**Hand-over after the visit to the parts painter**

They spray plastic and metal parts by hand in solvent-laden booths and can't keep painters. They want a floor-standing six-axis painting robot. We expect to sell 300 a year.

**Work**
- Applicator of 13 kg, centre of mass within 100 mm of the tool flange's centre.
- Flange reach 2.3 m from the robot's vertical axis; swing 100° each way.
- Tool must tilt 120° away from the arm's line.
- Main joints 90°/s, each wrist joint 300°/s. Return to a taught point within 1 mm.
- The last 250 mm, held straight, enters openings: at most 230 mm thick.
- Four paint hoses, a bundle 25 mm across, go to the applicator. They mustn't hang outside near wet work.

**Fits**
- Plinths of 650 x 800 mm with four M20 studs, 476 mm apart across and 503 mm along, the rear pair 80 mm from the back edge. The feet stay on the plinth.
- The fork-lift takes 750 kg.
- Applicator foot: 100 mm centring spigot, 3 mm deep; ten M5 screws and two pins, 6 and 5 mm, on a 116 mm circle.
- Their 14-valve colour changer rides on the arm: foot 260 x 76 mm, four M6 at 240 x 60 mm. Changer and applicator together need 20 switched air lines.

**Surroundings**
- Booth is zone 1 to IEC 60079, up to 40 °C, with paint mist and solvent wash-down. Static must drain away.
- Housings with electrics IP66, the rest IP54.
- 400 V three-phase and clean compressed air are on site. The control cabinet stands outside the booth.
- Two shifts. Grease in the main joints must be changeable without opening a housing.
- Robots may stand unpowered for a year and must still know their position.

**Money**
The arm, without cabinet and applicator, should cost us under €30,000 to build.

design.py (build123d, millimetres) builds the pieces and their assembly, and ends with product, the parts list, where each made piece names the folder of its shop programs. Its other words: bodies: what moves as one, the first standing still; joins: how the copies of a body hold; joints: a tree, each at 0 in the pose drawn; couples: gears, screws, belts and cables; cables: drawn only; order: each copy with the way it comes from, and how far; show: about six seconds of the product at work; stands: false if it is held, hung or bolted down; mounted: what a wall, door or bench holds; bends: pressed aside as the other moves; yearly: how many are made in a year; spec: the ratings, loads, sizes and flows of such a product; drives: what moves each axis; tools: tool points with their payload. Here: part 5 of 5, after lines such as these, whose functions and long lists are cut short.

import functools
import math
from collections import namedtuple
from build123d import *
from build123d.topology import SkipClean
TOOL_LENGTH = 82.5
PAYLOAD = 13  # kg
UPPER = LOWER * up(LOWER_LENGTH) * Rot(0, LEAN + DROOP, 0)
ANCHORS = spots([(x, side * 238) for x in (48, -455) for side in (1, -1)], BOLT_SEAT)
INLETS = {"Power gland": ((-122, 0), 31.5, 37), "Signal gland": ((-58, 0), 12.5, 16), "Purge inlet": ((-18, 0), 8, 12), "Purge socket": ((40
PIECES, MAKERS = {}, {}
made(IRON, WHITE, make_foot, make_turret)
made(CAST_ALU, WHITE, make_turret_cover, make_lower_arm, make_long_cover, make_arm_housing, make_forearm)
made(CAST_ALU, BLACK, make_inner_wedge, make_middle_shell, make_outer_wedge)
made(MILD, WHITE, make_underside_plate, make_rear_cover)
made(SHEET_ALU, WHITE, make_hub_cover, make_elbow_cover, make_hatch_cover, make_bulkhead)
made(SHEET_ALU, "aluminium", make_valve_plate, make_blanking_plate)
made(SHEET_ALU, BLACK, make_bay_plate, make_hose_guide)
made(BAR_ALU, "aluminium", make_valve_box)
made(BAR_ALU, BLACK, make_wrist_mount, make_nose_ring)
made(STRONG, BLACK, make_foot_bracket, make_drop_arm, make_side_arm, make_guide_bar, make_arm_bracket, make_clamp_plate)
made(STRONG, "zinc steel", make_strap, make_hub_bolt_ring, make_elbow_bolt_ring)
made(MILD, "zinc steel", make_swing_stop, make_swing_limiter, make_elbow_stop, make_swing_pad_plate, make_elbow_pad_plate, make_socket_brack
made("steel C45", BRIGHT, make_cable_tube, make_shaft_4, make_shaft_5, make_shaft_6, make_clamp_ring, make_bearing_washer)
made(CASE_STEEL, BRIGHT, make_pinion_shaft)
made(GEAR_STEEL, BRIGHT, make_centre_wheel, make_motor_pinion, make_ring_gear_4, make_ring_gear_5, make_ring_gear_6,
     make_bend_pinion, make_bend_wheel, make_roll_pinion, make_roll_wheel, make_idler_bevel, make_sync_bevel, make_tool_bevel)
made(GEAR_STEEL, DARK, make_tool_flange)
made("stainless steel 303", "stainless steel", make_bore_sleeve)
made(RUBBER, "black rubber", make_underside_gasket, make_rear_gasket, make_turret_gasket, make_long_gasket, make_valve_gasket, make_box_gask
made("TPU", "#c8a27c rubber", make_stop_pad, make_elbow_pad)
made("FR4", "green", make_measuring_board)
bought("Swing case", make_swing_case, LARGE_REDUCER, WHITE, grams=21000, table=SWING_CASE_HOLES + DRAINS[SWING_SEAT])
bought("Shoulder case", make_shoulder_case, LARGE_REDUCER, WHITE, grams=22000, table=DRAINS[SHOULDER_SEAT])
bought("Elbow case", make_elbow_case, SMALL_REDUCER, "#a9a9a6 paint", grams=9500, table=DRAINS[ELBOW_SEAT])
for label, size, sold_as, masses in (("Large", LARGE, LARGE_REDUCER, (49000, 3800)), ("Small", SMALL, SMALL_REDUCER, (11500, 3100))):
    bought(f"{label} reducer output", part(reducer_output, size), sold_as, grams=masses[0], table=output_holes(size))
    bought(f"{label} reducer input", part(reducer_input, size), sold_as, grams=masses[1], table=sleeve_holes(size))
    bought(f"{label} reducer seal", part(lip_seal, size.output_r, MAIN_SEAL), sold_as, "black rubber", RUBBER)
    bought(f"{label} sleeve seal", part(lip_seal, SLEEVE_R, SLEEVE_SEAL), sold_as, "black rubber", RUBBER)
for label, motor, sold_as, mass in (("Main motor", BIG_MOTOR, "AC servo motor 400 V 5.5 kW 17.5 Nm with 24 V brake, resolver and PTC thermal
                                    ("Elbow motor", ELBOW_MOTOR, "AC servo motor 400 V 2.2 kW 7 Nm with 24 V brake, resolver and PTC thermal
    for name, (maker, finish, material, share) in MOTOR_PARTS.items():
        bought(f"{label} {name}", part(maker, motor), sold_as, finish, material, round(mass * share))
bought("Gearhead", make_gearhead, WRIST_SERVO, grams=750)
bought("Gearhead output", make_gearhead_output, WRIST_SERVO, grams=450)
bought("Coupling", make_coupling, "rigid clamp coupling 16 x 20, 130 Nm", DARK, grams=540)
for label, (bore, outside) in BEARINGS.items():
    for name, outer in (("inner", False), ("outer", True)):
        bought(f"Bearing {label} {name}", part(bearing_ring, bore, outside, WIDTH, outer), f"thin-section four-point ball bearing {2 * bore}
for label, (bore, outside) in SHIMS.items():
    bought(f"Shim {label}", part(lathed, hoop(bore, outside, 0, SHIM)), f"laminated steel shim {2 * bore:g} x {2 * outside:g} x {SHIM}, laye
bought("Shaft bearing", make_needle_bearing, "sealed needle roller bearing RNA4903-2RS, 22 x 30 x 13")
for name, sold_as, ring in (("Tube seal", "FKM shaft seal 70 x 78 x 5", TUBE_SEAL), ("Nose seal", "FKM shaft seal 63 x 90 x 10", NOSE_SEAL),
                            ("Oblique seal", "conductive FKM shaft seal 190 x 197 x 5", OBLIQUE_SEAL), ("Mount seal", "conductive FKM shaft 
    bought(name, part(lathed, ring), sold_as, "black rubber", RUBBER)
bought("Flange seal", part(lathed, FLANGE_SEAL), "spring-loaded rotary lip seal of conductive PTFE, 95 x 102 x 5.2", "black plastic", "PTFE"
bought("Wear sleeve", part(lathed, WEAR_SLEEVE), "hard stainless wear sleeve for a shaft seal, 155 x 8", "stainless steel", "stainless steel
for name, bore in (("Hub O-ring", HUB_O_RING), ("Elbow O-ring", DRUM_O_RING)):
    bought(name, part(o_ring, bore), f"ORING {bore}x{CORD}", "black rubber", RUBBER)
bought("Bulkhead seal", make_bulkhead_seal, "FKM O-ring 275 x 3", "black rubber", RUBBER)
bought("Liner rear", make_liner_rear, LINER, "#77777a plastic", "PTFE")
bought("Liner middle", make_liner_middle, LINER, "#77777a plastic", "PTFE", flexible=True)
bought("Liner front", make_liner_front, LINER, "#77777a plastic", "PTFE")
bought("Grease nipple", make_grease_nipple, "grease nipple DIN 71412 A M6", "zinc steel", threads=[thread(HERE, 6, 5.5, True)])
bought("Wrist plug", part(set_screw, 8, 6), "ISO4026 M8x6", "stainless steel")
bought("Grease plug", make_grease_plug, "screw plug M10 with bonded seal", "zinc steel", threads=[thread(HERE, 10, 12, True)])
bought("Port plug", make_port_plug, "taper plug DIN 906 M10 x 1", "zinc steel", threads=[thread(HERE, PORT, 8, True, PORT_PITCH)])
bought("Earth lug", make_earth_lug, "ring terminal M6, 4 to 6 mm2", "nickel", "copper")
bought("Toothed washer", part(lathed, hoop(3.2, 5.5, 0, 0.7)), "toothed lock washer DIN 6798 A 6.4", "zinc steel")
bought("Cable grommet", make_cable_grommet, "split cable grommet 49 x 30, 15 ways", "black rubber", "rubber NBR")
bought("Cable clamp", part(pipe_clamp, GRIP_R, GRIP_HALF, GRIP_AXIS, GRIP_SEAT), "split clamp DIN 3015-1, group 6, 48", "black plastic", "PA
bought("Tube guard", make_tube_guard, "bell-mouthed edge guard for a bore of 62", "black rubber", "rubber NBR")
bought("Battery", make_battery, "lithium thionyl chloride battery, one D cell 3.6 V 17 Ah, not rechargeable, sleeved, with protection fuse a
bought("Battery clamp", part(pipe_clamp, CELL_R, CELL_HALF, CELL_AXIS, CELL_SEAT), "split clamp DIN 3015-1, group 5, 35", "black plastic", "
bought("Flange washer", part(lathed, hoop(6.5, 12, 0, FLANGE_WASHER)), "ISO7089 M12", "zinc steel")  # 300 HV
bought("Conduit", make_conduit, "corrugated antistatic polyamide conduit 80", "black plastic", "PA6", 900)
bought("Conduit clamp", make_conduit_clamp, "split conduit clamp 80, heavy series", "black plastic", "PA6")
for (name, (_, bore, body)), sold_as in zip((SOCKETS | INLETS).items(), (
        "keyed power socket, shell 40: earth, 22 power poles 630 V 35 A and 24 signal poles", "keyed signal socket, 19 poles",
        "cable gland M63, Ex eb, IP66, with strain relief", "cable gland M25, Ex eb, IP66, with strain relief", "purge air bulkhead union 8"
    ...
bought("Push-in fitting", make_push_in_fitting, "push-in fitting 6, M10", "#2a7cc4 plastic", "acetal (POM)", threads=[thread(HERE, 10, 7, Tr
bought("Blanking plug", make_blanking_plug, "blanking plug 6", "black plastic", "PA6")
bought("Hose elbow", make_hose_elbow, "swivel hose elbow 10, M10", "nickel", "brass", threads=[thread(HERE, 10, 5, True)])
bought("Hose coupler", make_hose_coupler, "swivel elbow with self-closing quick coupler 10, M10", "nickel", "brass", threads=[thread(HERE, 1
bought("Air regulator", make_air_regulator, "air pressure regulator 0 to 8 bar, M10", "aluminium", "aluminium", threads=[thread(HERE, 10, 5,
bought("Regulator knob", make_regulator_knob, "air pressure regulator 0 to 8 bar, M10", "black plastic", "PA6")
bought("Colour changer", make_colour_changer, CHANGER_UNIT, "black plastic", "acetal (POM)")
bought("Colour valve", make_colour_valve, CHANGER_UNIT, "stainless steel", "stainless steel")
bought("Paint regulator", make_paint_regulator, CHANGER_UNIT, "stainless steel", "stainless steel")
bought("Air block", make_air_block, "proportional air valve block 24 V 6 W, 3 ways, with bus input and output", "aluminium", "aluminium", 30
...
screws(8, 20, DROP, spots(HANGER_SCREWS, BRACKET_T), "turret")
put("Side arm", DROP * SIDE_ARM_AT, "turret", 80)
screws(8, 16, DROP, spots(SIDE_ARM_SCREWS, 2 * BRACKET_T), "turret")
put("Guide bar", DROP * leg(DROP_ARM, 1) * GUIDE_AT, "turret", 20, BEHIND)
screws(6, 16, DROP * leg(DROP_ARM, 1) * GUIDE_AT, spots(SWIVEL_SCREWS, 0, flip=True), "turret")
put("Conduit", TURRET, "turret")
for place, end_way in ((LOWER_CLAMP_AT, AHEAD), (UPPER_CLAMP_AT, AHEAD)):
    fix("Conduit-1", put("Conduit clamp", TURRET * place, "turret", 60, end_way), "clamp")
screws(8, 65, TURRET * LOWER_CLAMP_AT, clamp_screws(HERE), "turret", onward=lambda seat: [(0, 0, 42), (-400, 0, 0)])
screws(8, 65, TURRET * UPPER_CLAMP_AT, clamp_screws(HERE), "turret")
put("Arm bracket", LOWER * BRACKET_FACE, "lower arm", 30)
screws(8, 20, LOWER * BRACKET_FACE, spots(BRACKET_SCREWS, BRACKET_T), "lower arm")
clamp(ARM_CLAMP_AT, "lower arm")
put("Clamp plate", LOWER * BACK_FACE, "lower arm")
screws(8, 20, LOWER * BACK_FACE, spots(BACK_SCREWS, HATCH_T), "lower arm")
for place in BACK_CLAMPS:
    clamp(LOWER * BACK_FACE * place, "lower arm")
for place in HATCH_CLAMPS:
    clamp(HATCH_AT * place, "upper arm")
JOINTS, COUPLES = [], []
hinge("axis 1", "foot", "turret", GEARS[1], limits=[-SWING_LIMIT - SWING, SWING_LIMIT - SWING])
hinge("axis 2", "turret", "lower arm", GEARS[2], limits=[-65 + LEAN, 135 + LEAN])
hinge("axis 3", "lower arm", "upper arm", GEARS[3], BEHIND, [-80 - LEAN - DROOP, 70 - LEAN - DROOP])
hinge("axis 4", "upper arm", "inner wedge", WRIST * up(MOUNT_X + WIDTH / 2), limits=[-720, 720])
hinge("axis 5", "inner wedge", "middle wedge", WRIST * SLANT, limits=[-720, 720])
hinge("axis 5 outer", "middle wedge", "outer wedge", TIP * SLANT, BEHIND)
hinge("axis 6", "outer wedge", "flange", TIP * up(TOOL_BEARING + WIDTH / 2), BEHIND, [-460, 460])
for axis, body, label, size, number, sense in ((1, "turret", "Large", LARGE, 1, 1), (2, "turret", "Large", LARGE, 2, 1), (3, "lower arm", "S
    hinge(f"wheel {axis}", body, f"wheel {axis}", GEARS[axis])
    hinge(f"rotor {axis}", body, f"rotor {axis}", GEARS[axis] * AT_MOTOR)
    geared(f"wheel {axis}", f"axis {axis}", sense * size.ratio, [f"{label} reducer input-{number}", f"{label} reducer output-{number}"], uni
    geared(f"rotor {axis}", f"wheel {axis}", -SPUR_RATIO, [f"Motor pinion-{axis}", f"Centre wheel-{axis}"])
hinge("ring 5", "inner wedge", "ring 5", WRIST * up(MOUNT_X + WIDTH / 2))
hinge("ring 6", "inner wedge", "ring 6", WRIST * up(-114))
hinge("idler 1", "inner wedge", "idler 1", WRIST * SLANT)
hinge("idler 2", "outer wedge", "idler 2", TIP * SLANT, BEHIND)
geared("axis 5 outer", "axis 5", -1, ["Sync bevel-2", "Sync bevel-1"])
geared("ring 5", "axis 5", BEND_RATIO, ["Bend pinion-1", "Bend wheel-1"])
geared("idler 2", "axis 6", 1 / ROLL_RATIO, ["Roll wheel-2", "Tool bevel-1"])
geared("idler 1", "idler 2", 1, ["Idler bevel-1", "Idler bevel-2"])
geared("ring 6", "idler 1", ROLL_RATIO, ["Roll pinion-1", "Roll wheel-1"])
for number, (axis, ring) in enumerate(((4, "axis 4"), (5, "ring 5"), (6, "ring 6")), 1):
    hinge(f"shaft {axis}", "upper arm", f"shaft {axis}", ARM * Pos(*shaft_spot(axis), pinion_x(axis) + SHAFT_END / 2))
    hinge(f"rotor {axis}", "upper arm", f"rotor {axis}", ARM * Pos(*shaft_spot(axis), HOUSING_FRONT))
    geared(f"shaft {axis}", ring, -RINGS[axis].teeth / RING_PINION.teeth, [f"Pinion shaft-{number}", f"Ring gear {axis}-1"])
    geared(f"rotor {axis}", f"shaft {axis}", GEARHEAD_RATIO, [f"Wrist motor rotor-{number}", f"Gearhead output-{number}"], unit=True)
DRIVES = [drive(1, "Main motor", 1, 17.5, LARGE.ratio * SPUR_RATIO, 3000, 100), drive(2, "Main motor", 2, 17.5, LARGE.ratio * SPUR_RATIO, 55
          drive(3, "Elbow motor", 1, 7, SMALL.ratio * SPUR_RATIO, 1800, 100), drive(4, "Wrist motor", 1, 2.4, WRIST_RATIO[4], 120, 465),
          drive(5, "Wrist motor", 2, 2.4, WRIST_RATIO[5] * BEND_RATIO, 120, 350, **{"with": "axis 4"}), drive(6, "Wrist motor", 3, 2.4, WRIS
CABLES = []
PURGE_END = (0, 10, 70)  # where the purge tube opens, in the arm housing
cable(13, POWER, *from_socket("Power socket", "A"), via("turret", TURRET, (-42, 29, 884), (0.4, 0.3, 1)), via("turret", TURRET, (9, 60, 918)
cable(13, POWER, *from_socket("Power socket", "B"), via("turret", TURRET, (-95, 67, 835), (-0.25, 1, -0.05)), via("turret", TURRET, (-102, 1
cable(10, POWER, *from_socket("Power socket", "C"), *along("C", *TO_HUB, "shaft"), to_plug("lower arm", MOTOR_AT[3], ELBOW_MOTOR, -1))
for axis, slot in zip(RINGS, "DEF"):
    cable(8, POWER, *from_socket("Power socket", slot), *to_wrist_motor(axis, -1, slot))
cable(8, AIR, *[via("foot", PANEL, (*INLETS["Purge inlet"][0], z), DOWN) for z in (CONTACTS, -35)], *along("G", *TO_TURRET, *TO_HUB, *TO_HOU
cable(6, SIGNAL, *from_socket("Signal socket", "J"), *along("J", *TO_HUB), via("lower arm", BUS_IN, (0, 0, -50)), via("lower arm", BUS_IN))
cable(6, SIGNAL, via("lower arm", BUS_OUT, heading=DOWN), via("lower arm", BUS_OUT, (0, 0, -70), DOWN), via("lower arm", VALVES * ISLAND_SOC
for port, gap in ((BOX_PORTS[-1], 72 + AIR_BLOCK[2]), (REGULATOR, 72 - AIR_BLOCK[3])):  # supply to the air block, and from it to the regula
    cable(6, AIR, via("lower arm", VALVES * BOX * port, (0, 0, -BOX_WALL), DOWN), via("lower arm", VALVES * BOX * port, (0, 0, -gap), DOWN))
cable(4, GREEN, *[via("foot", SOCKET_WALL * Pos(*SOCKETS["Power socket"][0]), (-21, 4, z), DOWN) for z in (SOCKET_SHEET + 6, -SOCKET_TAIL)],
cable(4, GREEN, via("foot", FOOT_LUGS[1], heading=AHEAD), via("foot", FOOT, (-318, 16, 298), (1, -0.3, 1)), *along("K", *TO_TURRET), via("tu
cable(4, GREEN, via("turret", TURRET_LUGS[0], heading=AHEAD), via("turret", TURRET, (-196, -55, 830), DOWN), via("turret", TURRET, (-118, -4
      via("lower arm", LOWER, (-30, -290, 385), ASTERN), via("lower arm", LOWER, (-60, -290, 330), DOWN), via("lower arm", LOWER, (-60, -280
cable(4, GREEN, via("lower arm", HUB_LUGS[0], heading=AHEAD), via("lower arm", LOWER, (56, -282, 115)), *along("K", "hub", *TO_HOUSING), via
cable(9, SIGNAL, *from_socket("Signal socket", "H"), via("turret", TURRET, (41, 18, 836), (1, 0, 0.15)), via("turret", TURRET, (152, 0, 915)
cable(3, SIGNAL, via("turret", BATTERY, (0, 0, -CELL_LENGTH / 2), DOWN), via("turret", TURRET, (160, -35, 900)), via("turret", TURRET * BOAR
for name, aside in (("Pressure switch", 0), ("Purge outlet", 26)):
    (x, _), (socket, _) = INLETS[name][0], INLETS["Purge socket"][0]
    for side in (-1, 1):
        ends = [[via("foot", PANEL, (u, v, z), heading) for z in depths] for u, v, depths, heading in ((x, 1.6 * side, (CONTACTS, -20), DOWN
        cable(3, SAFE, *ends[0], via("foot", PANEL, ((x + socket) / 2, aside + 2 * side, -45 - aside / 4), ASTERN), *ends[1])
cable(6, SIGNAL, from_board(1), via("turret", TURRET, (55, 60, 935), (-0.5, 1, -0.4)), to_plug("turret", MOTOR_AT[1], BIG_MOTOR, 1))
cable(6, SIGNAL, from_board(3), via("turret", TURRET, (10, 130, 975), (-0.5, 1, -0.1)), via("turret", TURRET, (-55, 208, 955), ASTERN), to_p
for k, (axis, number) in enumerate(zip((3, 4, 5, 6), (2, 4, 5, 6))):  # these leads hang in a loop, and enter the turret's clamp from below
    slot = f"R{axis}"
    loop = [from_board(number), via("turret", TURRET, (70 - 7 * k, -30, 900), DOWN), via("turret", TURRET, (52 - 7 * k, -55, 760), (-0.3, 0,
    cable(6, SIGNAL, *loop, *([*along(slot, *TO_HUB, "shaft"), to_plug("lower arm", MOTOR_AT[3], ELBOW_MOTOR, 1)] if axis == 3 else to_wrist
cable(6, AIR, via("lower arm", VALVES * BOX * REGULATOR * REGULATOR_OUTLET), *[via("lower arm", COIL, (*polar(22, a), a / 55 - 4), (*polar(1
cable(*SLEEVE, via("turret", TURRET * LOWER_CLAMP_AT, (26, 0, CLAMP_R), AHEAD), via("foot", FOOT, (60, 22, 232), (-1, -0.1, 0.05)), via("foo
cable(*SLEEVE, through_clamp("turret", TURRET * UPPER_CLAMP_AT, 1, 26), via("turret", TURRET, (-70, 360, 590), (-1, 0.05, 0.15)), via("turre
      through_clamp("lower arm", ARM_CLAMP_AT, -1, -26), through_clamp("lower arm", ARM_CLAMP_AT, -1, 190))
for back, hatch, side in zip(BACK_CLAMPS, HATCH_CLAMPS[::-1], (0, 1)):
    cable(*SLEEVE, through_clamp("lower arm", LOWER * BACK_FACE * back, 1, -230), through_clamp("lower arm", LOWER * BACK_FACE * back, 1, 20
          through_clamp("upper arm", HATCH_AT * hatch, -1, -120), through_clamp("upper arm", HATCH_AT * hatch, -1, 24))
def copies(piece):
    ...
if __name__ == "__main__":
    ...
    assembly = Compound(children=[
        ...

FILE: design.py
        *copies("Liner front"),  # Liner front
        *copies("Bore sleeve"),  # Bore sleeve
        *copies("Screw M5x16"),  # Screw M5x16
        *copies("Socket bracket"),  # Socket bracket
        *copies("Power socket"),  # Power socket
        *copies("Power socket nut"),  # Power socket nut
        *copies("Signal socket"),  # Signal socket
        *copies("Signal socket nut"),  # Signal socket nut
        *copies("Cable clamp"),  # Cable clamp
        *copies("Cable grommet"),  # Cable grommet
        *copies("Screw M6x60"),  # Screw M6x60
        *copies("Underside gasket"),  # Underside gasket
        *copies("Underside plate"),  # Underside plate
        *copies("Button screw M6x12"),  # Button screw M6x12
        *copies("Rear gasket"),  # Rear gasket
        *copies("Rear cover"),  # Rear cover
        *copies("Power gland"),  # Power gland
        *copies("Power gland nut"),  # Power gland nut
        *copies("Signal gland"),  # Signal gland
        *copies("Signal gland nut"),  # Signal gland nut
        *copies("Purge inlet"),  # Purge inlet
        *copies("Purge inlet nut"),  # Purge inlet nut
        *copies("Purge socket"),  # Purge socket
        *copies("Purge socket nut"),  # Purge socket nut
        *copies("Pressure switch"),  # Pressure switch
        *copies("Pressure switch nut"),  # Pressure switch nut
        *copies("Purge outlet"),  # Purge outlet
        *copies("Purge outlet nut"),  # Purge outlet nut
        *copies("Turret gasket"),  # Turret gasket
        *copies("Turret cover"),  # Turret cover
        *copies("Button screw M6x20"),  # Button screw M6x20
        *copies("Hub O-ring"),  # Hub O-ring
        *copies("Hub cover"),  # Hub cover
        *copies("Button screw M6x16"),  # Button screw M6x16
        *copies("Elbow O-ring"),  # Elbow O-ring
        *copies("Elbow cover"),  # Elbow cover
        *copies("Grease plug"),  # Grease plug
        *copies("Long gasket"),  # Long gasket
        *copies("Long cover"),  # Long cover
        *copies("Valve gasket"),  # Valve gasket
        *copies("Valve plate"),  # Valve plate
        *copies("Solenoid block"),  # Solenoid block
        *copies("Blanking gasket"),  # Blanking gasket
        *copies("Blanking plate"),  # Blanking plate
        *copies("Screw M5x12"),  # Screw M5x12
        *copies("Hatch gasket"),  # Hatch gasket
        *copies("Hatch cover"),  # Hatch cover
        *copies("Bay gasket"),  # Bay gasket
        *copies("Bay plate"),  # Bay plate
        *copies("Box gasket"),  # Box gasket
        *copies("Valve box"),  # Valve box
        *copies("Air block"),  # Air block
        *copies("Hose elbow"),  # Hose elbow
        *copies("Hose coupler"),  # Hose coupler
        *copies("Air regulator"),  # Air regulator
        *copies("Regulator knob"),  # Regulator knob
        *copies("Push-in fitting"),  # Push-in fitting
        *copies("Blanking plug"),  # Blanking plug
        *copies("Tube coupling"),  # Tube coupling
        *copies("Colour changer"),  # Colour changer
        *copies("Paint regulator"),  # Paint regulator
        *copies("Colour valve"),  # Colour valve
        *copies("Hose guide"),  # Hose guide
        *copies("Screw M6x10"),  # Screw M6x10
        *copies("Stud nut"),  # Stud nut
        *copies("Foot bracket"),  # Foot bracket
        *copies("Screw M8x16"),  # Screw M8x16
        *copies("Conduit clamp"),  # Conduit clamp
        *copies("Screw M8x65"),  # Screw M8x65
        *copies("Drop arm"),  # Drop arm
        *copies("Screw M8x20"),  # Screw M8x20
        *copies("Side arm"),  # Side arm
        *copies("Guide bar"),  # Guide bar
        *copies("Conduit"),  # Conduit
        *copies("Arm bracket"),  # Arm bracket
        *copies("Clamp plate"),  # Clamp plate
    ])

product = {
    "name": "Six-axis painting robot",
    "yearly": 300,
    "pieces": PIECES,
    "bodies": BODIES,
    "joins": JOINS,
    "joints": JOINTS,
    "couples": COUPLES,
    "drives": DRIVES,
    "tools": [{"on": "Tool flange-1", "at": point(TIP, 0, 0, -TOOL_LENGTH), "payload_kg": PAYLOAD}],
    "cables": CABLES,
    "bends": [["Liner middle-1", "Liner rear-1"], ["Liner middle-1", "Liner front-1"]],
    "order": ORDER,
    "show": [{"move": {"axis 1": 20, "axis 2": 40, "axis 3": -45, "axis 5": 70}, "seconds": 1.2},
             {"move": {"axis 1": -100, "axis 4": 90, "axis 6": 180}, "seconds": 1.6},
             {"move": {"axis 2": 65, "axis 3": -30, "axis 4": -90, "axis 5": 150}, "seconds": 1},
             {"move": {"axis 1": 25, "axis 4": 0, "axis 6": -120}, "seconds": 1.6},
             {"move": {f"axis {k}": 0 for k in range(1, 7)}, "seconds": 1.2}],
    "stands": False,
    "mounted": ["Foot-1", *[f"Anchor stud-{k + 1}" for k in range(len(ANCHORS))]],
    "spec": {"grams": 590000, "volts": 400, "ip": 66, "loads": [{"on": "Tool flange-1", "newtons": round(PAYLOAD * 9.81)}],
             "flows": [{"of": "air", "bar": 0.025, "in": point(UPPER, *PURGE_END), "out": point(PANEL, *INLETS["Purge outlet"][0], -10), "bore": 5}]},
}
